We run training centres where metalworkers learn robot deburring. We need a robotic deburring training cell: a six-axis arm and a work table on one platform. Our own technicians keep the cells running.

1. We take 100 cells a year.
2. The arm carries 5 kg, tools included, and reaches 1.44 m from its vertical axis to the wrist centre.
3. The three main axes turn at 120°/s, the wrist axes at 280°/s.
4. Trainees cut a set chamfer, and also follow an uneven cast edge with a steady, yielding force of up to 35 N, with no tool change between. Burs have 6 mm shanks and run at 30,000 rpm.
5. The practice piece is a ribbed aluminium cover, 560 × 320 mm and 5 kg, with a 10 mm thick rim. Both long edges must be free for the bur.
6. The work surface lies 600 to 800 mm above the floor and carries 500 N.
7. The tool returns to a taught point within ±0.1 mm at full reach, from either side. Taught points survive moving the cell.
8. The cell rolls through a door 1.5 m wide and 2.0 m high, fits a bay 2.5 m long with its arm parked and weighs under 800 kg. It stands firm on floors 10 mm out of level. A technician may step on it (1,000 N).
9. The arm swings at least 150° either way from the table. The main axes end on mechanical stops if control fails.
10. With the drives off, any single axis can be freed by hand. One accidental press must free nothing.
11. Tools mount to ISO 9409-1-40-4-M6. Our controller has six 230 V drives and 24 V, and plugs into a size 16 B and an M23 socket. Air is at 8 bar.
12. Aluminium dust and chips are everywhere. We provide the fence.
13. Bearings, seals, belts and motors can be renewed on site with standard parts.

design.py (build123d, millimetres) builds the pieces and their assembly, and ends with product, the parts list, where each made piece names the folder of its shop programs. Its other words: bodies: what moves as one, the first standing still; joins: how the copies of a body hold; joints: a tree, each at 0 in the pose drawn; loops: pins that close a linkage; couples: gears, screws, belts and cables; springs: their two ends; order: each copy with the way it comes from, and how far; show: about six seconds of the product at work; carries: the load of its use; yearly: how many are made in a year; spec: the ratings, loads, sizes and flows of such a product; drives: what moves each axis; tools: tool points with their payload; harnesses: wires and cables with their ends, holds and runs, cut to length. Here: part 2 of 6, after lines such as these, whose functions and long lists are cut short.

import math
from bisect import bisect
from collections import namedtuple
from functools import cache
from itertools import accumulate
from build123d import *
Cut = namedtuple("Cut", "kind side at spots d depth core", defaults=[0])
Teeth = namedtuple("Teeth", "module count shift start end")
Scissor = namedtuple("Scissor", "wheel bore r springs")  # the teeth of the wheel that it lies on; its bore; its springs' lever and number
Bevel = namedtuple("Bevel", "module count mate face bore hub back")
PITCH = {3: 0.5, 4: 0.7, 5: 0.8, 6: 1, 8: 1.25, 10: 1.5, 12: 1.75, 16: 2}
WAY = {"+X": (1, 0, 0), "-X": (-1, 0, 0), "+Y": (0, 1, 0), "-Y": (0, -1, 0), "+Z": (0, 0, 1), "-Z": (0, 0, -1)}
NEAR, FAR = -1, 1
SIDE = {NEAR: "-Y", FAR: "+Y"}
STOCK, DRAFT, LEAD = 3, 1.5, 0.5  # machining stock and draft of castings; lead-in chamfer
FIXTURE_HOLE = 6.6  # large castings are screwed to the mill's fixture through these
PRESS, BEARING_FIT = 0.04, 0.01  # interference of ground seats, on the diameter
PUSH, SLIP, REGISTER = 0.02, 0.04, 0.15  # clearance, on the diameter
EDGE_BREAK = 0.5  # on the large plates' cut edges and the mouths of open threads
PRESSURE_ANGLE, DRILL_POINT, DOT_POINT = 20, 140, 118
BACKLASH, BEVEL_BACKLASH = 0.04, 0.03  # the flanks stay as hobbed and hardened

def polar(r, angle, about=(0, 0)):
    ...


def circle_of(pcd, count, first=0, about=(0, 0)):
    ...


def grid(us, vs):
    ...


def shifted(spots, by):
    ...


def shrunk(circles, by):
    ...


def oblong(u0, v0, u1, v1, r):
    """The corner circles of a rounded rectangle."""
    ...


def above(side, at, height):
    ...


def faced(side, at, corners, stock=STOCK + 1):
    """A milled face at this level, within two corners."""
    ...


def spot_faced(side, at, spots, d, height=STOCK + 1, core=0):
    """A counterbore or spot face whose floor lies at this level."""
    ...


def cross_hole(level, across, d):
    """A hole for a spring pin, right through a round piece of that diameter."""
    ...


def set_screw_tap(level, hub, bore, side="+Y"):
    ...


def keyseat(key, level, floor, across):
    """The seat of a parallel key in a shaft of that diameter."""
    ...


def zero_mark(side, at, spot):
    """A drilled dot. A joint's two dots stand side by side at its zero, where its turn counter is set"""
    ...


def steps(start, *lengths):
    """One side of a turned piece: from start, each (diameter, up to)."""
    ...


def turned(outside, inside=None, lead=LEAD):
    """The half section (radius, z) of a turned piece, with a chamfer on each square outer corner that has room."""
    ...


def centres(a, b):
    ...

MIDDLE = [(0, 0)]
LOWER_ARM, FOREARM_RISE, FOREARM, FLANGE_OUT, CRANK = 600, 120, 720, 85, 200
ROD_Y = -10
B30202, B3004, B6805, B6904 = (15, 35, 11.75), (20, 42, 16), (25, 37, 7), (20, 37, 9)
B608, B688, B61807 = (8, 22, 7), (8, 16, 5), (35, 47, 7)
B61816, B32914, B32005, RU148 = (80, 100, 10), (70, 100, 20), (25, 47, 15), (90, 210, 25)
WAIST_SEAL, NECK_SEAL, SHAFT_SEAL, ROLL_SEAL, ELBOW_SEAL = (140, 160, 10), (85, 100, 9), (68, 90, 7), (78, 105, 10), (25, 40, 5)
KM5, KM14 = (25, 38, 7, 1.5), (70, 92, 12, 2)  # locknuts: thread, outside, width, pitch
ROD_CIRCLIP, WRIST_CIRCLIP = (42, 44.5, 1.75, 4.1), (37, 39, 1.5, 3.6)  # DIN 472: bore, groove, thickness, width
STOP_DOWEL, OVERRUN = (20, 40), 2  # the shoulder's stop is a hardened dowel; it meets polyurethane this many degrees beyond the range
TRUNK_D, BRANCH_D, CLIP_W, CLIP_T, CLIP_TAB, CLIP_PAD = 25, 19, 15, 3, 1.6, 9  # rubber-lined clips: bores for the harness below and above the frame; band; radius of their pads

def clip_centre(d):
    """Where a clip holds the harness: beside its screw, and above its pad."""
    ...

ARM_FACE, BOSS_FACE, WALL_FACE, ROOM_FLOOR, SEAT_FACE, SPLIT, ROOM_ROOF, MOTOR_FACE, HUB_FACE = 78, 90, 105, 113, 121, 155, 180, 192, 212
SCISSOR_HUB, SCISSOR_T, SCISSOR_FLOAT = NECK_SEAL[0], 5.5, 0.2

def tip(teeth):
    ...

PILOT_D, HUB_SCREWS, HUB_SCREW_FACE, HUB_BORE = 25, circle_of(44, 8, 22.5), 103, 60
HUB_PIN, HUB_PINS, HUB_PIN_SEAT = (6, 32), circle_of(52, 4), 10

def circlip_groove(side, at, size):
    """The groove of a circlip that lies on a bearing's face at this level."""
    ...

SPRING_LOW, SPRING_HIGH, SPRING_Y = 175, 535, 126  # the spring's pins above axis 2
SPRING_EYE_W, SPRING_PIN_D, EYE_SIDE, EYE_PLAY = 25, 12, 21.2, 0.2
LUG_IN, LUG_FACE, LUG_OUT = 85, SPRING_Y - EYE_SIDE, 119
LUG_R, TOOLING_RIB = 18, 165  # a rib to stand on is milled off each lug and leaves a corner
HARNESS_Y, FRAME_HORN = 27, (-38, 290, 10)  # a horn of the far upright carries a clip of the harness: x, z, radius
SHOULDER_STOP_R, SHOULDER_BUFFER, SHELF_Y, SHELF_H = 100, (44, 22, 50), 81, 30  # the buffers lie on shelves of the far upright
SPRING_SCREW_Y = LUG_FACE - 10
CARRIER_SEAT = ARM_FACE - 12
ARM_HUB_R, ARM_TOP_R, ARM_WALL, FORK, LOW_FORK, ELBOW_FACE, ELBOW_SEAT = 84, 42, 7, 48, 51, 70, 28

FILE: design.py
ARM_EARTH, ARM_EARTH_X, ARM_EARTH_D = (0, 135), -38, 10  # y, z, face and diameter of the earth screw's boss
ARM_BRIDGES, BRIDGE_D, BRIDGE_PAD_T = [(-24, 185), (-20, 492)], 16, 11  # each feeds a thinner pad for a clip of the harness
ARM_CLIPS = {f"clip {k}": Cut("tap", "+X", x + BRIDGE_D / 2 + 1, [(HARNESS_Y - clip_centre(BRANCH_D)[0], z + 20)], 6, 13) for k, (x, z) in enumerate(ARM_BRIDGES, 1)}
# Axis 3 stops on two blocks beside the near cheek: the crank meets one on a ribbed shelf, the elbow housing's tail one in a pocket of the rear wall.
# The drive's peak torque and 26 J squeeze one by a third, with 17 kN or 13 MPa
CRANK_BUFFER, BUFFER_LEVER, BUFFER_ANGLE, BUFFER_Y, BUFFER_SHELF, BUFFER_RIB = (25, 50, 30), 160, 71, -23, 12, 10
BUFFER_POCKET = oblong(-CRANK_BUFFER[0] - 5, -CRANK_BUFFER[1] / 2 - 10, 6, 80, 4)  # with room to bulge
ARM_CUTS = {
    "stop face": spot_faced("+Y", ARM_FACE, [(0, SHOULDER_STOP_R)], 42),
    "stop pin": Cut("seat", "+Y", ARM_FACE, [(0, SHOULDER_STOP_R)], STOP_DOWEL[0] - PRESS, 19),  # it meets the frame's buffers
    "far hub": spot_faced("+Y", ARM_FACE, MIDDLE, 130),
    "pilot": Cut("seat", "+Y", ARM_FACE, MIDDLE, PILOT_D, 6),
    "hub screws": Cut("tap", "+Y", ARM_FACE, HUB_SCREWS, 8, 18),
    "hub pins": Cut("drill", "+Y", ARM_FACE, HUB_PINS, HUB_PIN[0], HUB_PIN_SEAT),
    "earth": Cut("tap", "+X", ARM_EARTH_X, [ARM_EARTH], 4, 8),
    "near hub": spot_faced("-Y", -ARM_FACE, MIDDLE, 130, core=80),
    "support bearing": Cut("seat", "-Y", -ARM_FACE, MIDDLE, B61816[1], ARM_FACE - CARRIER_SEAT + 1, 80),  # its outer ring floats
    "crank's way": Cut("sink", "-Y", -CARRIER_SEAT, MIDDLE, 94, CARRIER_SEAT - LOW_FORK + 1, 80),
    **ARM_CLIPS,
    "shoulder mark": zero_mark("-Y", -68, (0, SPRING_LOW + LUG_R + 7)),
    "elbow mark": zero_mark("-X", 3 - ARM_TOP_R, (-FORK - 3, LOWER_ARM)),
    **{f"fixture holes {side}": Cut("drill", side, sign * ELBOW_FACE, ARM_BRIDGES, FIXTURE_HOLE, ELBOW_FACE + 1) for sign, side in SIDE.items()},
    **{f"{name} {side}": cut for sign, side in SIDE.items() for name, cut in {
        "elbow face": spot_faced(side, sign * ELBOW_FACE, [(0, LOWER_ARM)], 66),
        "elbow pin": Cut("seat", side, sign * ELBOW_FACE, [(0, LOWER_ARM)], ELBOW_SEAT, ELBOW_FACE - FORK + 1),
        "spring face": spot_faced(side, sign * ELBOW_FACE, [(0, SPRING_HIGH)], 42),
        "spring post": Cut("seat", side, sign * ELBOW_FACE, [(0, SPRING_HIGH)], 25, ELBOW_FACE - FORK + 1)}.items()}}
CRANK_IN, CRANK_OUT, EYE_R, EYE_W = ROD_Y - 14, ROD_Y - 36, 25, 24
CRANK_PLAN = [(0, 0, 36), (CRANK, 0, EYE_R)]
CRANK_CUTS = {
    "inner face": faced("+Y", CRANK_IN, [(-40, -40), (CRANK + 30, 40)]),
    "hub face": faced("-Y", -ARM_FACE, [(-36, -36), (36, 36)]),
    "pilot": Cut("seat", "-Y", -ARM_FACE, MIDDLE, PILOT_D, 6),
    "hub screws": Cut("tap", "-Y", -ARM_FACE, HUB_SCREWS, 8, 18),
    "hub pins": Cut("drill", "-Y", -ARM_FACE, HUB_PINS, HUB_PIN[0], HUB_PIN_SEAT),
    "pin": Cut("ream", "-Y", CRANK_OUT, [(CRANK, 0)], 20, 24)}
ROD_BEARING = (-10, B3004[2] - 10)  # its faces, from the rod's middle plane
ROD_PIN_ENDS = (CRANK_OUT - ROD_Y + 1.5, ROD_BEARING[1] - 0.2)
ROD_PIN = turned(steps(ROD_PIN_ENDS[0], (20 + PRESS, CRANK_IN - ROD_Y), (26, ROD_BEARING[0]), (20 + BEARING_FIT, ROD_PIN_ENDS[1])))
ROD_PIN_TAPS = {f"{name} screw": Cut("tap", side, end, MIDDLE, 6, 13) for name, side, end in zip(("lever", "bearing"), ("-Z", "+Z"), ROD_PIN_ENDS)}
PIN_WASHER_T = 4
PIN_WASHER = turned(steps(0, (25, 0.6), (32, PIN_WASHER_T)), steps(0, (6.6, PIN_WASHER_T)), 0)  # it clamps the inner ring only
EYE_REACH, EYE_END, ROD_TUBE = 70, 82, (25, 3)
EYE_PLAN = [(0, 0, EYE_R), (0, EYE_END, 12)]
EYE_CUTS = {
    "bearing": Cut("seat", "+Y", EYE_W / 2, MIDDLE, B3004[1], EYE_W / 2 - ROD_BEARING[0]),
    "circlip": circlip_groove("+Y", ROD_BEARING[1], ROD_CIRCLIP),
    "shoulder": Cut("sink", "+Y", ROD_BEARING[0], MIDDLE, 38, 3),
    "end": faced("+Z", EYE_END, [(-20, -20), (20, 20)], 13),
    "spigot": Cut("boss", "+Z", EYE_END, MIDDLE, 40, EYE_END - EYE_REACH, ROD_TUBE[0] - 2 * ROD_TUBE[1] - 0.2)}
SPRING_D, SPRING_WIRE, SPRING_COILS = 36, 5, 64
HOOK_R = (SPRING_D - SPRING_WIRE) / 2
SPRING_L = SPRING_HIGH - SPRING_LOW + 2 * HOOK_R
SPRING_FREE = SPRING_L - 8
SPRING_BUSH = (14, 16, SPRING_EYE_W)
SPRING_EYE = turned(steps(0, (22, SPRING_EYE_W - 9), (30, SPRING_EYE_W - 7), (SPRING_D - 2 * SPRING_WIRE - 0.1, SPRING_EYE_W)), steps(0, (SPRING_BUSH[1], SPRING_EYE_W)))  # the hook lies round it
SPRING_POST = turned(steps(FORK + 1, (25 + PRESS, ELBOW_FACE), (34, LUG_FACE)))
POST_CUTS = [set_screw_tap(SPRING_SCREW_Y, 34, SPRING_PIN_D, "+X"), Cut("ream", "+Z", LUG_FACE, MIDDLE, SPRING_PIN_D, 21)]
SPRING_PIN = turned(steps(-19, (SPRING_PIN_D - SLIP, 0), (SPRING_BUSH[0] - SLIP, SPRING_EYE_W + 2 * EYE_PLAY), (30, SPRING_EYE_W + 5)))

# ---------------------------------------------------------------- elbow housing and forearm, from axis 3

FOREARM_AXIS = (0, FOREARM_RISE)  # y, z
EAR_IN, EAR_WEB, EAR_OUT, EAR_FACE, EAR_SEAT = 74, 87, 101, 109, 81
EAR_FIXTURE, KEEL_HOLE = [(-55, 58), (22, 58)], 10
EAR_PLAN = [(0, 0, 42), (38, 134, 12), (-84, 134, 12), (-62, 62, 18)]
LEDGE_X, LEDGE_Y, LEDGE_Z, LEDGE_FACE = (-104, 52), EAR_FACE, (142, 156), 157
COLLAR_X, ROLL_FRONT, CASE_FRONT, ROLL_REAR, CASE_FLOOR, CASE_REAR = -123, -108, 56, 60, 80, 114
BARREL = [(0, COLLAR_X - STOCK), (58, COLLAR_X - STOCK), (59, -84), (50, -66), (50, 36), (56, CASE_FRONT + 4), (0, CASE_FRONT + 4)]
ROLL_SHOULDER = COLLAR_X + 1 + ROLL_SEAL[2]  # pressed up to it, the seal has 3 of track beyond its lip
BARREL_CORE, EAR_CORE = 86, 34
ROLL_WHEEL_TEETH, ROLL_PINION_TEETH = Teeth(1.5, 96, 0, 83, 96), Teeth(1.5, 24, 0, 82, 103)
ROLL_SCISSOR = Scissor(ROLL_WHEEL_TEETH, 80, 54, 3)
ROLL_RATIO = ROLL_WHEEL_TEETH.count / ROLL_PINION_TEETH.count
ROLL_MOTOR = (0, FOREARM_RISE + centres(ROLL_WHEEL_TEETH, ROLL_PINION_TEETH))
BELT_CENTRES, BELT_TAKE_UP = 88.6, 2  # belt 290-5M on 20 and 25 teeth; the motor slides this far each way
BEND_MOTOR = (0, FOREARM_RISE + BELT_CENTRES)
CASE_PLAN = [(*FOREARM_AXIS, 90), (*ROLL_MOTOR, 46)]
CASE_SCREWS = [polar(83.5, a, FOREARM_AXIS) for a in (-50, -10, 30, 150, 190, 230)] + [(y, ROLL_MOTOR[1] + 6) for y in (-41, 41)]
CASE_DOWELS, CASE_DOWEL, CASE_DOWEL_SEAT = [polar(83.5, a, FOREARM_AXIS) for a in (10, 170)], (5, 24), 8
# The tail is an angle with a wide, filleted root: its deep leg lies beside the rod's way. A chin blends it into the gear room's wall
# and a keel ties it to the barrel. It ends in a fork round the rod's eye
TAIL_END = CRANK + EYE_R - 3  # a flat to stand on in the mill
TAIL_SIDE = [(CASE_FRONT + 4, 50, 0), (CASE_FRONT + 4, 16, 0), (CASE_REAR - 6, -EYE_R, 20), (TAIL_END, -EYE_R, 16), (TAIL_END, EYE_R + 2, 16), (CASE_REAR - 2, 21, 10), (CASE_REAR - 2, 50, 0)]  # x, z, radius
TAIL_ROOT_Y, TAIL_FAR, TAIL_GAP = 44, 23, EYE_W + 6
TAIL_PLAN = [(CASE_FRONT, CRANK_OUT), (TAIL_END + 1, CRANK_OUT), (TAIL_END + 1, TAIL_FAR), (178, TAIL_FAR), (128, TAIL_ROOT_Y), (CASE_FRONT, TAIL_ROOT_Y)]
TAIL_CHIN, TAIL_KEEL, KEEL_W = [(-50, 22, 8), (50, 22, 8), (*FOREARM_AXIS, 88)], [(CASE_FRONT + 8, 20, 6), (CASE_FRONT + 8, 78, 6), (-62, 78, 6)], 32
CHIN_PLAN = [(CASE_REAR - 4, -68), (150, -32), (150, 32), (CASE_REAR - 4, 68)]  # the chin carries the root's fillet out past the tail's sides
CHIN_RELIEF = [(CASE_FLOOR, 23), (CASE_FLOOR, 0), (166, 0)]  # it clears the lower arm's cheeks at the stop
ROD_WAY = [(CASE_FRONT, 15), (CASE_FRONT, -40), (TAIL_END + 1, -40), (TAIL_END + 1, 40), (162, 40), (162, 14), (125, -3.5)]
TAIL_RELIEF = [*ROD_WAY[:2], (CRANK - 4, -40), (CRANK - 4, -EYE_R)]  # beyond the deep leg
TAIL_FACES, TAIL_BORE = (CRANK_OUT + 2, TAIL_FAR - 2), 25
# a screw draws pin, bearing and bush together, and they are bonded into the fork; levels count from the rod's middle plane
TAIL_PIN_ENDS = (TAIL_FACES[0] - ROD_Y, TAIL_FACES[1] - ROD_Y)
TAIL_PIN = turned(steps(TAIL_PIN_ENDS[0] + 0.5, (B3004[0] - PUSH, ROD_BEARING[0]), (B3004[0] + BEARING_FIT, ROD_BEARING[1]), (TAIL_BORE - PUSH, TAIL_PIN_ENDS[1]), (32, TAIL_PIN_ENDS[1] + 4)))
TAIL_PIN_TAP = Cut("tap", "-Z", TAIL_PIN_ENDS[0] + 0.5, MIDDLE, 6, 13)
TAIL_BUSH = turned(steps(TAIL_PIN_ENDS[0], (TAIL_BORE - PUSH, ROD_BEARING[0])), steps(TAIL_PIN_ENDS[0], (B3004[0], ROD_BEARING[0])))

# the roll's gearmotor and the two wrist motors, from their flange: 60 square, PCD 70
GEARMOTOR_SQUARE, GEARMOTOR_FLANGE, GEARMOTOR_PILOT, GEARMOTOR_PCD, GEARMOTOR_SHAFT = 60, 8, (50, 3), 70, (14, 40)
GEARHEAD_END, GEARMOTOR_STATOR, GEARMOTOR_BRAKE, GEARMOTOR_END = 42, 94, 118, 140
GEARMOTOR_SOCKETS = {"power": (-10, 39, 98, 12), "resolver": (10, 36, 120, 8)}  # sealed round sockets: mouth x, y, z; thread
GEARHEAD = turned(steps(-GEARMOTOR_PILOT[1], (GEARMOTOR_PILOT[0] - SLIP, 0), (58, GEARHEAD_END)), steps(-GEARMOTOR_PILOT[1], (17.1, 16), (48, GEARHEAD_END)), 0)
GEARHEAD_OUTPUT = turned(steps(-GEARMOTOR_SHAFT[1], (GEARMOTOR_SHAFT[0] - PUSH, -14), (17, 16.2), (46, 38)), [(0, -GEARMOTOR_SHAFT[1]), (0, 24), *steps(24, (9, 38))], 0)
SMALL_STATOR = turned(steps(GEARHEAD_END, (60, GEARMOTOR_STATOR)), steps(GEARHEAD_END, (8.1, 50), (29, 86), (8.1, GEARMOTOR_STATOR)), 0)
SMALL_ROTOR = turned(steps(25, (8, 50.2), (28, 85.8), (8, 97), (40, 100), (8, 134)), lead=0)
WRIST_STATOR = turned(steps(-GEARMOTOR_PILOT[1], (GEARMOTOR_PILOT[0] - SLIP, 0), (58, GEARMOTOR_STATOR)), steps(-GEARMOTOR_PILOT[1], (17.1, 30), (29, 86), (8.1, GEARMOTOR_STATOR)), 0)
WRIST_ROTOR = turned(steps(-GEARMOTOR_SHAFT[1], (GEARMOTOR_SHAFT[0] - PUSH, -14), (17, 30.2), (28, 85.8), (8, 97), (40, 100), (8, 134)), lead=0)
SMALL_BRAKE = turned(steps(GEARMOTOR_STATOR, (58, GEARMOTOR_BRAKE)), steps(GEARMOTOR_STATOR, (42, 100.3), (12, GEARMOTOR_BRAKE)), 0)
SMALL_RESOLVER = turned(steps(GEARMOTOR_BRAKE, (44, GEARMOTOR_END)), [*steps(GEARMOTOR_BRAKE, (9, 136)), (0, 136), (0, GEARMOTOR_END)], 0)
GEARMOTOR_KEY, GEARMOTOR_KEY_FLOOR, GEARMOTOR_KEYWAY = (5, 5, 20), 4, (5, 9.3)  # DIN 6885
ROLL_GEARHEAD, ROLL_SLIDE = 16, 0.25  # the gearmotor slides this far in its pilot to set the mesh
HOOD_X, HOOD_W, HOOD_TOP, HOOD_EDGE, HOOD_WALL, HOOD_LUG = (-102, CASE_FRONT), 106, 248, 22, 2.5, 4  # over the roll motor and its plugs
HOOD_SCREWS, HOOD_NOTCH = [(-20, -60), (-20, 60)], (11, 214, 12)  # notch for the harness: x, z, radius

CABLE_HOLE, VALVE_AT, GUIDE_AT, ELBOW_EARTH = (8, 68), (-66, 84), (8, 99), (-20, 98)  # on the far ledge
VALVE_BLOCK, VALVE_BASE, VALVE_SCREWS = (64, 46, 40), 18, grid((-22, 22), [0])
VALVE_INLET, VALVE_SOCKET, VALVE_OUTLETS, FITTING_H = (-24, 15), (24, 15), {"big": 13, "slim": -13, "float": 0}, 8
GUIDE_T, GUIDE_W, GUIDE_FOOT, GUIDE_H, GUIDE_SCREWS = 2, 30, 30, 42, grid((-8, 8), [0])
ELBOW_CUTS = {
    "rear face": faced("+X", CASE_REAR, [(-95, EYE_R + 2), (95, 262)]),
    "rear bearing": Cut("seat", "+X", CASE_FLOOR, [FOREARM_AXIS], B32914[1], B32914[2], BARREL_CORE - 2),
    "case screws": Cut("tap", "+X", CASE_REAR, CASE_SCREWS, 5, 13),
    "case dowels": Cut("ream", "+X", CASE_REAR, CASE_DOWELS, CASE_DOWEL[0], CASE_DOWEL_SEAT),
    "collar face": spot_faced("-X", COLLAR_X, [FOREARM_AXIS], 122, core=BARREL_CORE - 2),
    "seal": Cut("seat", "-X", COLLAR_X, [FOREARM_AXIS], ROLL_SEAL[1], ROLL_SHOULDER - COLLAR_X, BARREL_CORE - 2),
    "front bearing": Cut("seat", "-X", ROLL_SHOULDER, [FOREARM_AXIS], B32914[1], ROLL_FRONT + B32914[2] - ROLL_SHOULDER, BARREL_CORE - 2),
    "roll motor pilot": Cut("seat", "+X", CASE_FLOOR, [ROLL_MOTOR], GEARMOTOR_PILOT[0] + 2 * ROLL_SLIDE, CASE_FLOOR - CASE_FRONT + STOCK + 1),
    "roll motor screws": Cut("tap", "+X", CASE_FLOOR, circle_of(GEARMOTOR_PCD, 4, 45, ROLL_MOTOR), 5, CASE_FLOOR - CASE_FRONT + STOCK + 2),
    "roll motor face": faced("+Z", ROLL_MOTOR[1] - 32, [(CASE_FRONT - 20, -50), (CASE_FRONT, 50)], 80),
    "ledge": faced("+Z", LEDGE_FACE, [(LEDGE_X[0] - 5, 50), (40, LEDGE_Y + 5)]),
    "cable hole": Cut("sink", "+Z", LEDGE_FACE, [CABLE_HOLE], 30, 18),
    "valve screws": Cut("tap", "+Z", LEDGE_FACE, shifted(VALVE_SCREWS, VALVE_AT), 4, 9),
    "guide screws": Cut("tap", "+Z", LEDGE_FACE, shifted(GUIDE_SCREWS, GUIDE_AT), 4, 10),
    "earth": Cut("tap", "+Z", LEDGE_FACE, [ELBOW_EARTH], 4, 8),
    "near hood screw": Cut("tap", "+Z", LEDGE_Z[1], HOOD_SCREWS[:1], 4, 9),
    "far hood screw": Cut("tap", "+Z", LEDGE_FACE, HOOD_SCREWS[1:], 4, 9),
    "elbow mark": zero_mark("-X", -48, (-EAR_WEB - 4, 0)),
    "roll mark": zero_mark("+Z", FOREARM_RISE + BARREL[1][0], (COLLAR_X + 4, 0)),
    "ledge holes": Cut("tap", "+Z", LEDGE_Z[1], [(-58, -72), (22, -63)], 8, 17),  # for equipment
    **{f"tail face {side}": spot_faced(side, face, [(CRANK, 0)], 36) for side, face in zip(SIDE.values(), TAIL_FACES)},
    "tail pin": Cut("ream", "+Y", TAIL_FACES[1], [(CRANK, 0)], TAIL_BORE, TAIL_FAR - CRANK_OUT),
    **{f"{name} {side}": cut for sign, side in SIDE.items() for name, cut in {
        "fixture holes": Cut("drill", side, sign * EAR_OUT, EAR_FIXTURE, FIXTURE_HOLE, EAR_OUT - EAR_WEB + 1),
        "ear face": spot_faced(side, sign * EAR_FACE, MIDDLE, 76),
        "ear bearing": Cut("seat", side, sign * EAR_FACE, MIDDLE, B32005[1], EAR_FACE - EAR_SEAT, EAR_CORE - 2),
        "ear seal": Cut("seat", side, sign * EAR_SEAT, MIDDLE, ELBOW_SEAL[1], EAR_SEAT - EAR_IN + 1, EAR_CORE - 2)}.items()}}
ELBOW_NUT = EAR_SEAT + B32005[2]
ELBOW_PIN = turned(steps(FORK - 3, (34, FORK), (ELBOW_SEAT - PUSH, ELBOW_FACE), (25 + BEARING_FIT, ELBOW_NUT - 1), (25, ELBOW_NUT + 8)))  # pushed in by hand and bonded; its head takes the bearing's preload
WRIST_L, WRIST_SPIGOT = 130, (60, 8)
TUBE_D, TUBE_FRONT, TUBE_REAR = 80, WRIST_L - FOREARM, 111
ROLL_NUT = TUBE_REAR - KM14[2]
FOREARM_TUBE = turned([*steps(TUBE_FRONT, (TUBE_D, COLLAR_X - 2), (ROLL_SEAL[0], ROLL_FRONT - 2)), (ROLL_SEAL[0] / 2 - 1, ROLL_FRONT), *steps(ROLL_FRONT, (70 + BEARING_FIT, ROLL_NUT - 2), (70, TUBE_REAR))],
                      steps(TUBE_FRONT, (WRIST_SPIGOT[0], TUBE_FRONT + 10), (58, TUBE_REAR)))
WRIST_SCREWS = [polar(35, a) for a in (62, 118, 242, 298)]  # y, z
WRIST_DOWEL = [(35, 0)]
ROLL_KEY, ROLL_KEY_AT, ROLL_KEY_FLOOR = (8, 5, 14), 89, 32.5
PAD_X, ARM_PAD = -292, (76, 44, 24)  # equipment pad under the forearm
PAD_SCREWS, PAD_FLAT = grid((-24, 24), [0]), TUBE_D / 2 - 2
HOSE_MOUNT_X = -440
TUBE_CUTS = {
    "wrist screws": Cut("tap", "-X", TUBE_FRONT, WRIST_SCREWS, 5, 13),
    "wrist dowel": Cut("ream", "-X", TUBE_FRONT, WRIST_DOWEL, 4, 6),
    "zero mark": zero_mark("+Z", TUBE_D / 2, (COLLAR_X - 8, 0)),
    "keyseat": Cut("slot", "+Z", 36, [(ROLL_KEY_AT - 3, 0), (ROLL_KEY_AT + 3, 0)], ROLL_KEY[0], 36 - ROLL_KEY_FLOOR),
    "pad flat": faced("-Z", -PAD_FLAT, [(PAD_X - ARM_PAD[0] / 2 - 1, -25), (PAD_X + ARM_PAD[0] / 2 + 1, 25)], 3),
    "pad screws": Cut("tap", "-Z", -PAD_FLAT, shifted(PAD_SCREWS, (PAD_X, 0)), 6, 12),
    "mount flat": faced("+Y", PAD_FLAT, [(HOSE_MOUNT_X - 8, -25), (HOSE_MOUNT_X + 21, 25)], 3),
    "hose mount": Cut("tap", "+Y", PAD_FLAT, [(HOSE_MOUNT_X, 0)], 5, 12)}
ARM_PAD_CUTS = {
    "screw heads": spot_faced("-Z", -12, PAD_SCREWS, 11, 12),
    "screws": Cut("drill", "-Z", -12, PAD_SCREWS, 6.6, 13),
    "equipment": Cut("tap", "-Z", -ARM_PAD[2], grid([0], (-12, 12)), 6, 12)}
PLATE_T = 10
BELT_CASE_X, BELT_CASE_SCREW_FACE, MOTOR_PLATE_X, MOTOR_COVER_X, TURN_MOTOR_X = CASE_REAR + PLATE_T, 154, 160, 164, 206
BEND_MOTOR_X, TOWER_W, TOWER_H, COUPLING_SCREW_X = MOTOR_PLATE_X + PLATE_T, 70, 82, 180
TENSION_SCREWS, TENSION_WASHER = grid((-41, 41), [-24]), (6.4, 12, 1.6)
MOTOR_PLATE_PLAN = [*[(*spot, 10) for spot in TENSION_SCREWS], (25, 25, 7), (-25, 25, 7)]  # from the bend motor's axis
MOTOR_PLATE_HOLE = GEARMOTOR_PILOT[0] + 0.5
MOTOR_PLATE_CUTS = {
    "motor screws": Cut("tap", "+X", BEND_MOTOR_X, circle_of(GEARMOTOR_PCD, 4, 45), 5, PLATE_T + 2),
    **{f"slot {k}": Cut("slot", "+X", BEND_MOTOR_X, grid([y], (z - BELT_TAKE_UP, z + BELT_TAKE_UP)), 6.6, PLATE_T + 0.5) for k, (y, z) in enumerate(TENSION_SCREWS, 1)}}
CASE_PLATE_CUTS = {
    "bearing": Cut("seat", "+X", BELT_CASE_X, [FOREARM_AXIS], B6805[1], B6805[2], 30),
    "shaft's way": Cut("sink", "+X", BELT_CASE_X - B6805[2], [FOREARM_AXIS], 34, 3.5, 30),
    "screws": Cut("drill", "+X", BELT_CASE_X, CASE_SCREWS, 5.5, PLATE_T + 0.5),
    "dowels": Cut("ream", "+X", BELT_CASE_X, CASE_DOWELS, CASE_DOWEL[0], PLATE_T + 0.5)}
MOTOR_COVER_SCREWS = grid((-69, 69), (FOREARM_RISE - 18, FOREARM_RISE + 18))
BELT_WINDOW, BELT_CASE_TOP = (138, 22), ROLL_MOTOR[1] + CASE_PLAN[1][2]  # the belt is held up and felt through it: x, diameter
BELT_CASE_CUTS = {
    "joint face": faced("-X", BELT_CASE_X, [(-95, 25), (95, 262)]),
    "dowels": Cut("ream", "-X", BELT_CASE_X, CASE_DOWELS, CASE_DOWEL[0], 42),
    "screws": Cut("drill", "-X", BELT_CASE_X, CASE_SCREWS, 5.5, BELT_CASE_SCREW_FACE - BELT_CASE_X + 1),
    "turn motor face": spot_faced("+X", TURN_MOTOR_X, [FOREARM_AXIS], 106),
    "motor plate face": faced("+X", MOTOR_PLATE_X, [(-95, BEND_MOTOR[1] - 38), (95, BEND_MOTOR[1] + 55)], 5),
    "turn motor pilot": Cut("seat", "+X", TURN_MOTOR_X, [FOREARM_AXIS], GEARMOTOR_PILOT[0], 18),
    "turn motor screws": Cut("tap", "+X", TURN_MOTOR_X, circle_of(GEARMOTOR_PCD, 4, 45, FOREARM_AXIS), 5, 11),
    "pulley's way": Cut("sink", "+X", MOTOR_PLATE_X, [BEND_MOTOR], 44, 12),
    "tension screws": Cut("tap", "+X", MOTOR_PLATE_X, shifted(TENSION_SCREWS, BEND_MOTOR), 6, 13),
    "key's way": Cut("drill", "+Y", TOWER_W / 2, [(COUPLING_SCREW_X, FOREARM_RISE)], 8, 12),
    "belt window": Cut("drill", "+Z", BELT_CASE_TOP, [(BELT_WINDOW[0], 0)], BELT_WINDOW[1], 24),
    "screw heads": spot_faced("+X", BELT_CASE_SCREW_FACE, CASE_SCREWS, 16, 12),
    "cover screws": Cut("tap", "+X", MOTOR_COVER_X, MOTOR_COVER_SCREWS, 4, 10)}
ROLL_WHEEL = turned(steps(CASE_FLOOR, (79, ROLL_WHEEL_TEETH.start), (tip(ROLL_WHEEL_TEETH), ROLL_WHEEL_TEETH.end), (ROLL_SCISSOR.bore - SLIP, ROLL_NUT)), steps(CASE_FLOOR, (70, ROLL_NUT)))
# the locknut tightens on the wheel's hub, and keeps the scissor wheel on by the floor of this recess
NUT_RECESS = Cut("sink", "+Z", SCISSOR_T / 2, MIDDLE, KM14[1] + 2, ROLL_WHEEL_TEETH.end + SCISSOR_T + SCISSOR_FLOAT - ROLL_NUT, ROLL_SCISSOR.bore - 2)
ROLL_KEYWAY = (ROLL_KEY[0], ROLL_KEY_FLOOR + ROLL_KEY[1] + 0.2)
HUB_D = 26

ROLL_PINION = turned(steps(70, (HUB_D, ROLL_PINION_TEETH.start), (tip(ROLL_PINION_TEETH), ROLL_PINION_TEETH.end)), steps(70, (GEARMOTOR_SHAFT[0], ROLL_PINION_TEETH.end)))
ROLL_PINION_TAP = set_screw_tap(76, HUB_D, GEARMOTOR_SHAFT[0])
BELT_PITCH, BELT_W, BELT_T, BELT_X, GROOVE = 5, 9, 1.14, 129.5, (3, 2.2)  # HTD 5M; groove: width, depth
SMALL_GROOVES, LARGE_GROOVES, PULLEY_X = 20, 25, (128, 140)
SMALL_D, LARGE_D = (n * BELT_PITCH / math.pi - BELT_T for n in (SMALL_GROOVES, LARGE_GROOVES))
SMALL_PULLEY = turned([(SMALL_D / 2 - 1.4, PULLEY_X[0]), *steps(BELT_X, (SMALL_D, PULLEY_X[1]), (37, 142), (HUB_D, 156))], steps(PULLEY_X[0], (GEARMOTOR_SHAFT[0], 156)))
SMALL_PULLEY_TAP = set_screw_tap(149, HUB_D, GEARMOTOR_SHAFT[0])
LARGE_PULLEY = turned(steps(BELT_CASE_X, (28.6, 126), (45, PULLEY_X[0]), (LARGE_D, PULLEY_X[1]), (33, 150)), steps(BELT_CASE_X, (25, 150)))
LARGE_PULLEY_TAP = set_screw_tap(145, 33, 25)
SHAFT_KEY, KEY_SUNK = (3, 3, 10), 1.8  # DIN 6885; three of them carry the bend shaft's 2.4 N m
PULLEY_KEYSEAT, PULLEY_KEYWAY = keyseat(SHAFT_KEY, sum(PULLEY_X) / 2, 12.5 - KEY_SUNK, 25), (SHAFT_KEY[0], 13.9)
COUPLING_X, COUPLING_END = 152, 191
COUPLING = turned(steps(COUPLING_X, (28, COUPLING_END)), steps(COUPLING_X, (15, COUPLING_X + 13), (GEARMOTOR_SHAFT[0], COUPLING_END)))
COUPLING_PIN, STUB_PIN, MITRE_PIN, PULLEY_PIN = (4, 28), (3, 16), (3, 14), (2, 20)  # ISO 8752
COUPLING_HOLE, COUPLING_TAP = cross_hole(COUPLING_X + 6.5, 28, COUPLING_PIN[0]), set_screw_tap(COUPLING_SCREW_X, 28, GEARMOTOR_SHAFT[0])
BEND_TUBE_FRONT, TUBE_KEY_X, SLEEVE_END, STUB_PIN_X = 147, 156, 175, 188  # from the wrist's centre
BEND_TUBE = turned(steps(BEND_TUBE_FRONT - FOREARM, (26, BELT_CASE_X - B6805[2]), (25 + BEARING_FIT, BELT_CASE_X), (25 - PUSH, 150)), steps(BEND_TUBE_FRONT - FOREARM, (20, SLEEVE_END + 2 - FOREARM), (19, 150)))
BEND_TUBE_CUTS = {"keyseat": PULLEY_KEYSEAT, "key slot": Cut("slot", "+X", 14, grid([0], (BEND_TUBE_FRONT - 2 - FOREARM, TUBE_KEY_X + 4.5 - FOREARM)), SHAFT_KEY[0], 5)}
TURN_TUBE_FRONT, STUB_D = SLEEVE_END + 1 - FOREARM, 8
TURN_TUBE = turned(steps(TURN_TUBE_FRONT, (16, COUPLING_X), (15 - SLIP, COUPLING_X + 13)), steps(TURN_TUBE_FRONT, (STUB_D + SLIP, TURN_TUBE_FRONT + 25), (7, COUPLING_X + 13)))
TURN_TUBE_HOLES = [cross_hole(COUPLING_HOLE.spots[0][1], 15, COUPLING_PIN[0]), cross_hole(STUB_PIN_X - FOREARM, 16, STUB_PIN[0])]
MOTOR_COVER_W, MOTOR_COVER_EDGE = 118, 14
MOTOR_COVER_SIDE = [(140, 92, 20), (336, 96, 20), (336, 168, 20), (298, 233, 20), (140, 237, 20)]
MOTOR_COVER_WALL, MOTOR_COVER_LUG, MOTOR_COVER_NOTCH = 2.5, 4, (178, 30, 70)  # notch for the harness: z, width, depth
SHUT_OFF = 4  # the notch's edges lean this many degrees, as do the faces on which its mould shuts

# ---------------------------------------------------------------- wrist, from its centre; the hand's z points to the flange

# The turn shaft runs at motor speed, the bend shaft at four fifths of it. Mitre gears in a closed, greased room turn them into the cheeks, belts take them to axis 5,
# and a sealed strain wave gear on each joint reduces last, so that the play and twist ahead of it count for a fiftieth

# strain wave gear of size 17, from its mounting face toward its output
REDUCER_RATIO, REDUCER_D, REDUCER_L, REDUCER_FACE, REDUCER_BOSS, REDUCER_PILOT = 50, 70, 22, 25, (35, 6), (16, 2)
REDUCER_TAPS, REDUCER_HOLES = circle_of(64, 8, 22.5), circle_of(64, 8)
OUTPUT_OUTER_TAPS, (OUTPUT_DOWEL, *OUTPUT_INNER_TAPS), REDUCER_THREAD = circle_of(36, 8, 22.5), circle_of(26, 6, 180), 9
REDUCER_CASE = turned(steps(-REDUCER_BOSS[1], (REDUCER_BOSS[0] - PUSH, 0), (REDUCER_D, REDUCER_L)), steps(-REDUCER_BOSS[1], (STUB_D + 0.1, 2), (46.1, REDUCER_L)))
REDUCER_OUTPUT = turned(steps(2.2, (46, REDUCER_FACE), (REDUCER_PILOT[0] - PUSH, REDUCER_FACE + REDUCER_PILOT[1])), [*steps(2.2, (41, 12)), (0, 12), (0, REDUCER_FACE + REDUCER_PILOT[1])], 0)

WRIST_R, WRIST_FACE, THROAT, WRIST_FLANGE, WRIST_BODY_H, WRIST_NOSE = 37, 58, 54, 10, 50, (48, 149)
WRIST_FORK, POCKET_FLOOR, LAY_X, CHEEK_END = {NEAR: -41, FAR: 36}, 45, 83, 117
CHEEK_PLAN = [(0, 0, WRIST_R), (CHEEK_END - 12, -13.5, 12), (CHEEK_END - 12, 13.5, 12)]
CHEEK_COVER_T, CHEEK_SCREWS = 1.5, [*grid([0], (-30, 30)), *grid([75], (-24, 24)), (CHEEK_END - 3.5, 0)]
BEND_PINION, BEND_WHEEL, TURN_PINION = Bevel(1, 30, 30, 4.5, 16, 24, 37), Bevel(1, 30, 30, 4.5, STUB_D, 14, 24), Bevel(1, 20, 20, 4, STUB_D, 14, 24)
MITRE_HOLE = cross_hole(20, TURN_PINION.hub, MITRE_PIN[0])
BEND_BEARING_X, STUB_BEARING_X = (LAY_X + BEND_PINION.back, 135), (61, SLEEVE_END - B688[2])
# three like cartridges, from their gear's apex; the one on axis 5 is also the hand's far trunnion
CARTRIDGE_D, CARTRIDGE_FACE, CARTRIDGE_FLAT, CARTRIDGE_SCREWS, HAND_FAR = 36, 47.5, 19, grid((-22.5, 22.5), [0]), 33
LAY_BEARINGS = (TURN_PINION.back, CARTRIDGE_FACE - B608[2])
CARTRIDGE = turned(steps(LAY_BEARINGS[0], (B61807[0] + BEARING_FIT, HAND_FAR + 1), (CARTRIDGE_D - PUSH, POCKET_FLOOR), (52, CARTRIDGE_FACE)),
                   steps(LAY_BEARINGS[0], (B608[1], LAY_BEARINGS[0] + B608[2]), (19, LAY_BEARINGS[1]), (B608[1], CARTRIDGE_FACE)))
CARTRIDGE_CUTS = {
    **{f"flat {side}": faced("+Z", POCKET_FLOOR - 0.5, [(-30, sign * CARTRIDGE_FLAT), (30, sign * 40)], 3) for sign, side in SIDE.items()},
    "screws": Cut("drill", "+Z", CARTRIDGE_FACE, CARTRIDGE_SCREWS, 3.4, 3)}
# belts 252-3MGT; a roller on an eccentric stud tightens and guides each
WRIST_BELT_W, WRIST_BELT_T, WRIST_BELT_Y, WRIST_GROOVES, WRIST_GROOVE = 6, 1.26, 48.5, 28, (2, 1.2)
WRIST_PULLEY_D, WRIST_PULLEY_Y = WRIST_GROOVES * 3 / math.pi - 0.76, (48, 55.5)
WRIST_PULLEY = turned(steps(CARTRIDGE_FACE, (12, WRIST_PULLEY_Y[0]), (WRIST_PULLEY_D, WRIST_PULLEY_Y[1])), steps(CARTRIDGE_FACE, (STUB_D, WRIST_PULLEY_Y[1])), 0)
PULLEY_PIN_Y = WRIST_BELT_Y + WRIST_BELT_W / 2
WRIST_PULLEY_HOLE = cross_hole(PULLEY_PIN_Y, 26, PULLEY_PIN[0])
LAY_SHAFT = turned(steps(9, (STUB_D + BEARING_FIT, WRIST_PULLEY_Y[1])), lead=0.3)
LAY_SHAFT_HOLES = [cross_hole(MITRE_HOLE.spots[0][1], STUB_D + 1, MITRE_PIN[0]), cross_hole(PULLEY_PIN_Y, STUB_D + 1, PULLEY_PIN[0])]
ROLLER, ROLLER_AT, ROLLER_THROW = (8, 14, 8), (LAY_X / 2, 12.3), 1.5
ROLLER_SCREW = (ROLLER_AT[0] + ROLLER_THROW, ROLLER_AT[1])
ROLLER_RIM = turned(steps(0, (15.6, 0.8), (ROLLER[1], ROLLER[2] - 0.8), (15.6, ROLLER[2])), steps(0, (10.3, ROLLER[2])), 0)
ROLLER_STUD = turned(steps(POCKET_FLOOR, (9.6, CARTRIDGE_FACE), (ROLLER[0] + BEARING_FIT, CARTRIDGE_FACE + ROLLER[2])), lead=0.3)
ROLLER_STUD_HOLE = Cut("drill", "+Z", CARTRIDGE_FACE + ROLLER[2], [(ROLLER_THROW, 0)], 3.2, 11)
WRIST_CUTS = {
    "end face": spot_faced("+X", WRIST_NOSE[1], MIDDLE, 58, 2),
    "nose": Cut("boss", "+X", WRIST_NOSE[1], MIDDLE, 68, WRIST_NOSE[1] - WRIST_L - WRIST_SPIGOT[1], WRIST_NOSE[0]),
    "spigot": Cut("boss", "+X", WRIST_L + WRIST_SPIGOT[1], MIDDLE, 86, WRIST_SPIGOT[1], WRIST_SPIGOT[0] - REGISTER),
    "bearings": Cut("seat", "+X", WRIST_NOSE[1], MIDDLE, B6904[1], WRIST_NOSE[1] - BEND_BEARING_X[0]),
    "circlip": circlip_groove("+X", BEND_BEARING_X[1] + B6904[2], WRIST_CIRCLIP),
    "gear room": Cut("sink", "+X", BEND_BEARING_X[0], MIDDLE, 34, BEND_BEARING_X[0] - STUB_BEARING_X[0] - B688[2]),
    "stub bearing": Cut("ream", "+X", STUB_BEARING_X[0] + B688[2], MIDDLE, B688[1], B688[2]),
    "screws": Cut("drill", "+X", WRIST_L, WRIST_SCREWS, 5.5, WRIST_FLANGE + 1),
    "dowel": Cut("ream", "+X", WRIST_L, WRIST_DOWEL, 4, 6.5),
    "fork": Cut("pocket", "+Z", WRIST_R + 1, [(-WRIST_R - 25, WRIST_FORK[NEAR]), (THROAT, WRIST_FORK[FAR])], 22, 2 * WRIST_R + 2),
    "zero mark": zero_mark("+Z", WRIST_R, (0, WRIST_FORK[FAR] + 3)),
    **{f"{name} {side}": cut for sign, side in SIDE.items() for name, cut in {
        "cheek": faced(side, sign * WRIST_FACE, [(-WRIST_R - 5, -WRIST_R - 5), (WRIST_L, WRIST_R + 5)], 2),
        "belt pocket": Cut("pocket", side, sign * WRIST_FACE, [(-27, -19.5), (LAY_X + 27, 19.5)], 20, WRIST_FACE - POCKET_FLOOR),
        "roller's room": Cut("sink", side, sign * WRIST_FACE, [ROLLER_SCREW], 22, WRIST_FACE - POCKET_FLOOR),
        "lay cartridge": Cut("seat", side, sign * POCKET_FLOOR, [(LAY_X, 0)], CARTRIDGE_D, POCKET_FLOOR + 1 - LAY_BEARINGS[0]),
        "mitre's way": Cut("sink", side, sign * (LAY_BEARINGS[0] - 1), [(LAY_X, 0)], 33, LAY_BEARINGS[0] - 1),
        "cartridge screws": Cut("tap", side, sign * POCKET_FLOOR, shifted(CARTRIDGE_SCREWS, (LAY_X, 0)), 3, 7),
        "roller screw": Cut("tap", side, sign * POCKET_FLOOR, [ROLLER_SCREW], 3, 11),
        "cover screws": Cut("tap", side, sign * WRIST_FACE, CHEEK_SCREWS, 3, 8)}.items()},
    "trunnion": Cut("seat", "+Y", POCKET_FLOOR, MIDDLE, CARTRIDGE_D, POCKET_FLOOR + 2 - WRIST_FORK[FAR]),
    "trunnion screws": Cut("tap", "+Y", POCKET_FLOOR, CARTRIDGE_SCREWS, 3, 11),
    "reducer": Cut("seat", "-Y", -POCKET_FLOOR, MIDDLE, REDUCER_BOSS[0], POCKET_FLOOR + 2 + WRIST_FORK[NEAR]),
    "reducer screw heads": spot_faced("-Y", -POCKET_FLOOR, REDUCER_TAPS, 6.5, WRIST_FACE - POCKET_FLOOR),
    "reducer screws": Cut("drill", "-Y", -POCKET_FLOOR, REDUCER_TAPS, 3.4, POCKET_FLOOR + 2 + WRIST_FORK[NEAR])}
THRUST_WASHER, SLEEVE_BORE = (STUB_D + 0.1, 14, 1), 9
SLEEVE_FRONT = LAY_X + TURN_PINION.back + THRUST_WASHER[2] + 0.1
BEND_SLEEVE = turned(
    steps(SLEEVE_FRONT, (BEND_PINION.bore - PUSH, BEND_BEARING_X[0]), (20 + BEARING_FIT, BEND_BEARING_X[0] + B6904[2]), (25, BEND_BEARING_X[1]), (20 + BEARING_FIT, BEND_TUBE_FRONT - 1), (20 - PUSH, SLEEVE_END)),
    steps(SLEEVE_FRONT, (SLEEVE_BORE, STUB_BEARING_X[1] - 1), (13, STUB_BEARING_X[1]), (B688[1], SLEEVE_END)))
SLEEVE_KEYSEATS = {"pinion's keyseat": keyseat(SHAFT_KEY, BEND_BEARING_X[0] - 6, BEND_PINION.bore / 2 - KEY_SUNK, BEND_PINION.bore), "tube's keyseat": keyseat(SHAFT_KEY, TUBE_KEY_X, 10 - KEY_SUNK, 20)}
BEND_PINION_KEYWAY = (SHAFT_KEY[0], 9.4)
TURN_STUB = turned(steps(STUB_BEARING_X[0], (STUB_D, SLEEVE_END + 25)), lead=0.3)
STUB_HOLES = [cross_hole(LAY_X + MITRE_HOLE.spots[0][1], STUB_D + 1, MITRE_PIN[0]), cross_hole(STUB_PIN_X, STUB_D + 1, STUB_PIN[0])]
HAND_R, HAND_NEAR, HAND_FLOOR, HAND_DISC, HAND_NECK = 28, WRIST_FORK[NEAR] + REDUCER_FACE, -12, (37, 46), (44, 24)  # neck: width, far face
HAND_CUTS = {
    "near face": faced("-Y", HAND_NEAR, [(-HAND_R - 5, -HAND_R - 5), (HAND_R + 5, HAND_R + 2)], 2),
    "pilot": Cut("seat", "-Y", HAND_NEAR, MIDDLE, REDUCER_PILOT[0], REDUCER_PILOT[1] + 0.5),
    "screws": Cut("drill", "-Y", HAND_NEAR, [(v, -u) for u, v in OUTPUT_INNER_TAPS], 4.5, 6),
    "dowel": Cut("ream", "-Y", HAND_NEAR, [(0, -OUTPUT_DOWEL[0])], 4, 6),
    "far face": faced("+Y", HAND_FAR, [(-HAND_R - 5, -HAND_R - 5), (HAND_R + 5, HAND_R + 2)], 2),
    "bearing": Cut("seat", "+Y", HAND_FAR, MIDDLE, B61807[1], B61807[2], 40),
    "gear room": Cut("sink", "+Y", HAND_FAR - B61807[2], MIDDLE, 43, HAND_FAR - B61807[2] - HAND_FLOOR),
    "reducer face": spot_faced("+Z", HAND_DISC[1], MIDDLE, REDUCER_D + 6, 2),
    "reducer": Cut("seat", "+Z", HAND_DISC[1], MIDDLE, REDUCER_BOSS[0], REDUCER_BOSS[1] + 0.5),
    "mitre's way": Cut("sink", "+Z", HAND_DISC[1] - REDUCER_BOSS[1] - 0.5, MIDDLE, 23, 24),
    "reducer screws": Cut("tap", "+Z", HAND_DISC[1], REDUCER_HOLES, 3, HAND_DISC[1] + 1.5 - HAND_DISC[0]),
    "bend mark": zero_mark("+X", HAND_R, (HAND_FAR - 3, 0)),
    "turn mark": zero_mark("+X", REDUCER_D / 2 - 0.5, (6, sum(HAND_DISC) / 2))}
FLANGE_D, FLANGE_SCREWS, FLANGE_PIN, FLANGE_RECESS = 50, circle_of(40, 4, 45), [(20, 0)], (25, 6)  # ISO 9409-1-40-4-M6
FLANGE_BACK = HAND_DISC[1] + REDUCER_FACE
FLANGE_T, FLANGE_SCREW_FACE = FLANGE_OUT - FLANGE_BACK, FLANGE_BACK + 9
TOOL_FLANGE = turned(steps(FLANGE_BACK, (FLANGE_D, FLANGE_OUT)), steps(FLANGE_BACK, (REDUCER_PILOT[0], FLANGE_OUT - FLANGE_RECESS[1]), (FLANGE_RECESS[0], FLANGE_OUT)))
FLANGE_CUTS = {
    "screw heads": spot_faced("+Z", FLANGE_SCREW_FACE, OUTPUT_OUTER_TAPS, 6, FLANGE_OUT - FLANGE_SCREW_FACE),
    "screws": Cut("drill", "+Z", FLANGE_SCREW_FACE, OUTPUT_OUTER_TAPS, 3.4, 10),
    "tool screws": Cut("tap", "+Z", FLANGE_OUT, FLANGE_SCREWS, 6, FLANGE_T + 2.5),
    "pin": Cut("ream", "+Z", FLANGE_OUT, FLANGE_PIN, 6, 8),
    "zero mark": zero_mark("+X", FLANGE_D / 2 - 0.7, (6, FLANGE_BACK + 3))}

# ---------------------------------------------------------------- tools, from the flange's face

BRACKET_T, FLANGE_DOWEL = 14, (6, 12)
BRACKET_PLAN = [(-90, -20, 8), (48, -20, 8), (48, 66, 8), (20, 66, 8), (-90, 25, 8)]  # y, z
BIG_AT, SLIM_MOTOR_AT, SLIM_AT = (-67, 35), (-41, -76), (-94, -76)  # x, y
BIG_NOSE, SLIM_NOSE = 193, -256  # they point opposite ways: half a turn of the flange swaps the burs
BIG_BODY = turned(steps(-15, (110, 98), (76, 107), (64, 155), (36, BIG_NOSE)), lead=2)
SLIM_MOTOR = turned(steps(-104, (52, -19), (58, 71)), lead=2)
SLIM_BOOT = [(22, -192), (28, -186), (28, -183), (26, -181), (33, -174), (33, -171), (31, -169), (38, -160)]  # two folds
SLIM_HEAD = [(0, SLIM_NOSE), (12, SLIM_NOSE), (12, -200), *SLIM_BOOT, (38, -148), (45, -146), (45, -108), (36, -96), (0, -96)]
BOOT_SCREWS, BOOT_SCREW_Z, BOOT_SCREW_HEAD = 12, -154, (7, 2)  # round the ring that holds the boot
BIG_SEAM, SLIM_SEAM, SEAM_R = (55, 90), (45, -121), 1  # radius, level
COLLET_NUT, SPINDLE_SHAFT, SPINDLE_THREAD = (16, 12), (12, 40), 10
BUR_SHANK, BUR_GRIP, BUR_OUT, BUR_HEAD, COLLET_D, COLLET_LIP = 6, 22, 20, (10, 14), 7.5, 1.5
BIG_SCREWS, SLIM_SCREWS = grid([BIG_AT[1]], (44, 64)), grid([SLIM_MOTOR_AT[1]], (-10, 24))
BIG_DOWELS, SLIM_DOWELS, SMALL_DOWEL = grid([BIG_AT[1]], (-6, 54)), grid([SLIM_MOTOR_AT[1]], (1, 33)), (4, 12)
TOOL_PORTS = {"big": (-54, -27, 33, 8), "slim": (-48, -40, 33, 8), "float": (-48, -37, 44, 4)}  # mouth x, y, z and hose of each elbow fitting
# The hoses pass the bracket beside the flange and parallel to its axis, so that they wind on to it alike either way
GROMMET, GROMMET_WEB, GROMMET_AT = (16, 22, 28), 3, (-34, 33)  # bore, groove, lips
GROMMET_FORM = turned(steps(-GROMMET_WEB, (GROMMET[2], 0), (GROMMET[1], GROMMET_WEB), (GROMMET[2], 2 * GROMMET_WEB)), steps(-GROMMET_WEB, (GROMMET[0], 2 * GROMMET_WEB)), 1)
BRACKET_CUTS = {
    "pilot": Cut("boss", "+X", 5, MIDDLE, 220, 5, FLANGE_RECESS[0] - SLIP),
    "flange screws": Cut("drill", "+X", 0, FLANGE_SCREWS, 6.6, BRACKET_T + 1),
    "grommet's room": Cut("sink", "+X", 0, [GROMMET_AT], GROMMET[2] + 3, BRACKET_T - GROMMET_WEB),
    "grommet": Cut("sink", "+X", GROMMET_WEB - BRACKET_T, [GROMMET_AT], GROMMET[1], GROMMET_WEB + 1),
    "pin": Cut("ream", "+X", 0, [(0, FLANGE_PIN[0][0])], FLANGE_DOWEL[0], FLANGE_DOWEL[1] / 2),
    "spindle screw heads": spot_faced("+X", -6, BIG_SCREWS + SLIM_SCREWS, 10, 6),
    "spindle screws": Cut("drill", "+X", -6, BIG_SCREWS + SLIM_SCREWS, 5.5, BRACKET_T - 5),
    "spindle dowels": Cut("ream", "-X", -BRACKET_T, BIG_DOWELS + SLIM_DOWELS, SMALL_DOWEL[0], SMALL_DOWEL[1] / 2),
    "flange screw heads": spot_faced("-X", -7.5, FLANGE_SCREWS, 11, BRACKET_T - 7.5)}


# ---------------------------------------------------------------- sketches and features that many pieces share

def point(side, at, spot):
    """The point at this level along the side's axis, and at this spot on the other two."""
    spot = list(spot)
    spot.insert("XYZ".index(side[1]), at)
    return tuple(spot)


def facing(side, at=0, spot=(0, 0)):
    """A place whose z points to that side."""
    x_dir = {"+X": (0, 0, -1), "-X": (0, 0, 1)}.get(side, (1, 0, 0))
    return Plane(point(side, at, spot), x_dir, WAY[side]).location


def mouths(cut, lift=0):
    return [facing(cut.side, above(cut.side, cut.at, lift), spot) for spot in cut.spots]


def floors(cut):
    return mouths(cut, -cut.depth)


def across(y):
    """The plane at this y, drawn in x and z; it looks to the near side."""
    return Plane.XZ.offset(-y)


def polygon(points):
    face = Face(Wire.make_polygon(points))
    return face if face.normal_at().Z > 0 else Face(Wire.make_polygon(points[::-1]))


def half_section(points):
    return Plane.XZ * polygon(points)


def hull(circles):
    """The outline that a band takes round circles (u, v, radius), given anticlockwise. One of negative radius presses on its back."""
    pairs = list(zip(circles, circles[1:] + circles[:1]))
    normals = [math.degrees(math.atan2(b[1] - a[1], b[0] - a[0]) - math.acos((a[2] - b[2]) / math.dist(a[:2], b[:2]))) for a, b in pairs]
    edges = []
    for (a, b), n, following in zip(pairs, normals, normals[1:] + normals[:1]):
        edges.append(Edge.make_line(polar(a[2], n, a), polar(b[2], n, b)))
        edges.append(Edge.make_three_point_arc(*(polar(b[2], n + (following - n) % math.copysign(360, b[2]) * k, b) for k in (0, 0.5, 1))))
    return Face(Wire(edges))


def centred(length, width, r):
    return oblong(-length / 2, -width / 2, length / 2, width / 2, r)


def drafted(plane, circles, height, edge=0, draft=DRAFT):
    """A cast pad or pocket that stands on the plane and narrows by its draft, with a rounded far edge."""
    outline = lambda c: hull(c).outer_wire() if len(c) > 1 else Pos(*c[0][:2]) * Wire.make_circle(c[0][2])
    far = plane.offset(height)
    solid = Solid.make_loft([plane * outline(circles), far * outline(shrunk(circles, abs(height) * math.tan(math.radians(draft))))], True)
    rim = [e for e in solid.edges() if abs(far.to_local_coords(e @ 0.5).Z) < 1e-3]
    return solid.fillet(edge, rim) if edge else solid


def thread_pitch(cut):
    return cut.core or PITCH[cut.d]


def drill_size(cut):
    """The drill for a hole, and how deep its full diameter goes."""
    if cut.kind == "tap":
        return round(cut.d - thread_pitch(cut) + 0.01, 1), cut.depth + 3 * thread_pitch(cut)
    return (round(cut.d - 0.15, 2), cut.depth + 1) if cut.kind == "ream" else (cut.d, cut.depth)


def machined(*cuts):
    """The solids that these features take away."""
    solids = []
    for cut in cuts:
        r, floor = cut.d / 2, -cut.depth
        if cut.kind in ("face", "pocket", "slot"):
            plane = {"X": Plane.YZ.offset(cut.at), "Y": across(cut.at), "Z": Plane.XY.offset(cut.at)}[cut.side[1]]
            (u0, v0), (u1, v1) = cut.spots
            if cut.kind == "face":
                outline = polygon([(u0, v0), (u1, v0), (u1, v1), (u0, v1)])
            else:
                outline = hull(oblong(u0, v0, u1, v1, r) if cut.kind == "pocket" else [(u0, v0, r), (u1, v1, r)])
            solids.append(Solid.extrude(plane * outline, Vector(WAY[cut.side]) * floor))
            continue
        if cut.kind in ("drill", "tap", "ream"):
            d, depth = drill_size(cut)
            wall = [(r, 0), (r, floor)] + ([] if cut.kind == "drill" else [(d / 2, floor), (d / 2, -depth)])
            outline = [(0, 0), *wall, (0, -depth - d / 2 / math.tan(math.radians(DRILL_POINT / 2)))]
        elif cut.kind == "dot":
            outline = [(0, 0), (r, 0), (r, floor), (0, floor - r / math.tan(math.radians(DOT_POINT / 2)))]
        elif cut.kind == "seat":
            outline = [(0, 0), (r + LEAD, 0), (r, -LEAD), (r, floor), (0, floor)]
        elif cut.kind == "boss":
            outline = [(cut.core / 2 - LEAD, 0), (r, 0), (r, floor), (cut.core / 2, floor), (cut.core / 2, -LEAD)]
        else:
            inner = cut.core / 2 if cut.kind == "ring" else 0
            outline = [(inner, 0), (r, 0), (r, floor), (inner, floor)]
        tool = Solid.revolve(half_section(outline), 360, Axis.Z)
        solids += [place * tool for place in mouths(cut)]
    return solids


def machine(*cuts):
    """Takes these features out of the piece that is being built, one after the other."""
    for cut in cuts:
        add(machined(cut), mode=Mode.SUBTRACT)


def countersink(*holes):
    """Breaks the mouths of these holes in the piece that is being built."""
    for hole in holes:
        r = hole.d / 2 + EDGE_BREAK
        cone = Solid.revolve(half_section([(0, 0), (r, 0), (0, -r)]), 360, Axis.Z)
        add([place * cone for place in mouths(hole)], mode=Mode.SUBTRACT)


def flank(module, count, shift, backlash):
    """An involute flank from root to tip: (radius, half the tooth's angle there)."""
    pressure, pitch_r = math.radians(PRESSURE_ANGLE), module * count / 2
    base, root, top = pitch_r * math.cos(pressure), pitch_r + module * (shift - 1.25), pitch_r + module * (shift + 1)
    involute = lambda angle: math.tan(angle) - angle
    half = (module * (math.pi / 2 + 2 * shift * math.tan(pressure)) - backlash) / (2 * pitch_r) + involute(pressure)
    start = max(base, root)
    radii = [root] * (root < base) + [start, start + 0.4 * (top - start), top]
    return [(r, math.degrees(half - involute(math.acos(min(base / r, 1))))) for r in radii]


def tooth_gaps(teeth):
    """What the hob takes from a blank: a ring whose inside has the gear's outline, with a tooth on x."""
    side, edges = flank(teeth.module, teeth.count, teeth.shift, BACKLASH), []
    side[-1] = (side[-1][0] + 0.01, side[-1][1])
    for k in range(teeth.count):
        at = 360 * k / teeth.count
        rise, fall = ([polar(r, at + way * angle) for r, angle in side] for way in (-1, 1))
        for points in (rise, fall):
            edges += [Edge.make_three_point_arc(*points[-3:])] + [Edge.make_line(*points[:2])] * (len(points) > 3)
        edges += [Edge.make_three_point_arc(rise[-1], polar(side[-1][0], at), fall[-1]), Edge.make_line(fall[0], polar(side[0][0], at + 360 / teeth.count - side[0][1]))]
    return Pos(0, 0, teeth.start) * Face(Wire.make_circle(tip(teeth) / 2 + 1), [Wire(edges)])


def keyway(size):
    width, reach = size
    return polygon([(0, -width / 2), (reach, -width / 2), (reach, width / 2), (0, width / 2)])


def tube_section(tube):
    width, height, wall, corner = tube
    return Face(hull(centred(width, height, corner)).outer_wire(), [hull(shrunk(centred(width, height, corner), wall)).outer_wire()])


def mitres(length, width):
    """The plan of a frame's member along x, with its long side to -y."""
    return polygon([(-length / 2 - 1, -width / 2 - 1), (length / 2 + 1, -width / 2 - 1), (length / 2 - width - 1, width / 2 + 1), (width + 1 - length / 2, width / 2 + 1)])


def angle_section(foot, height, t):
    """Sheet bent square, inside radius t: the foot runs to -u, the leg up v, the outer corner is the origin."""
    corner = polygon([(0, 0), (0, height), (-t, height), (-t, t), (-foot, t), (-foot, 0)])
    for at, r in (((0, 0, 0), 2 * t), ((-t, t, 0), t)):
        corner = corner.fillet_2d(r, [corner.vertices().sort_by_distance(at)[0]])
    return corner
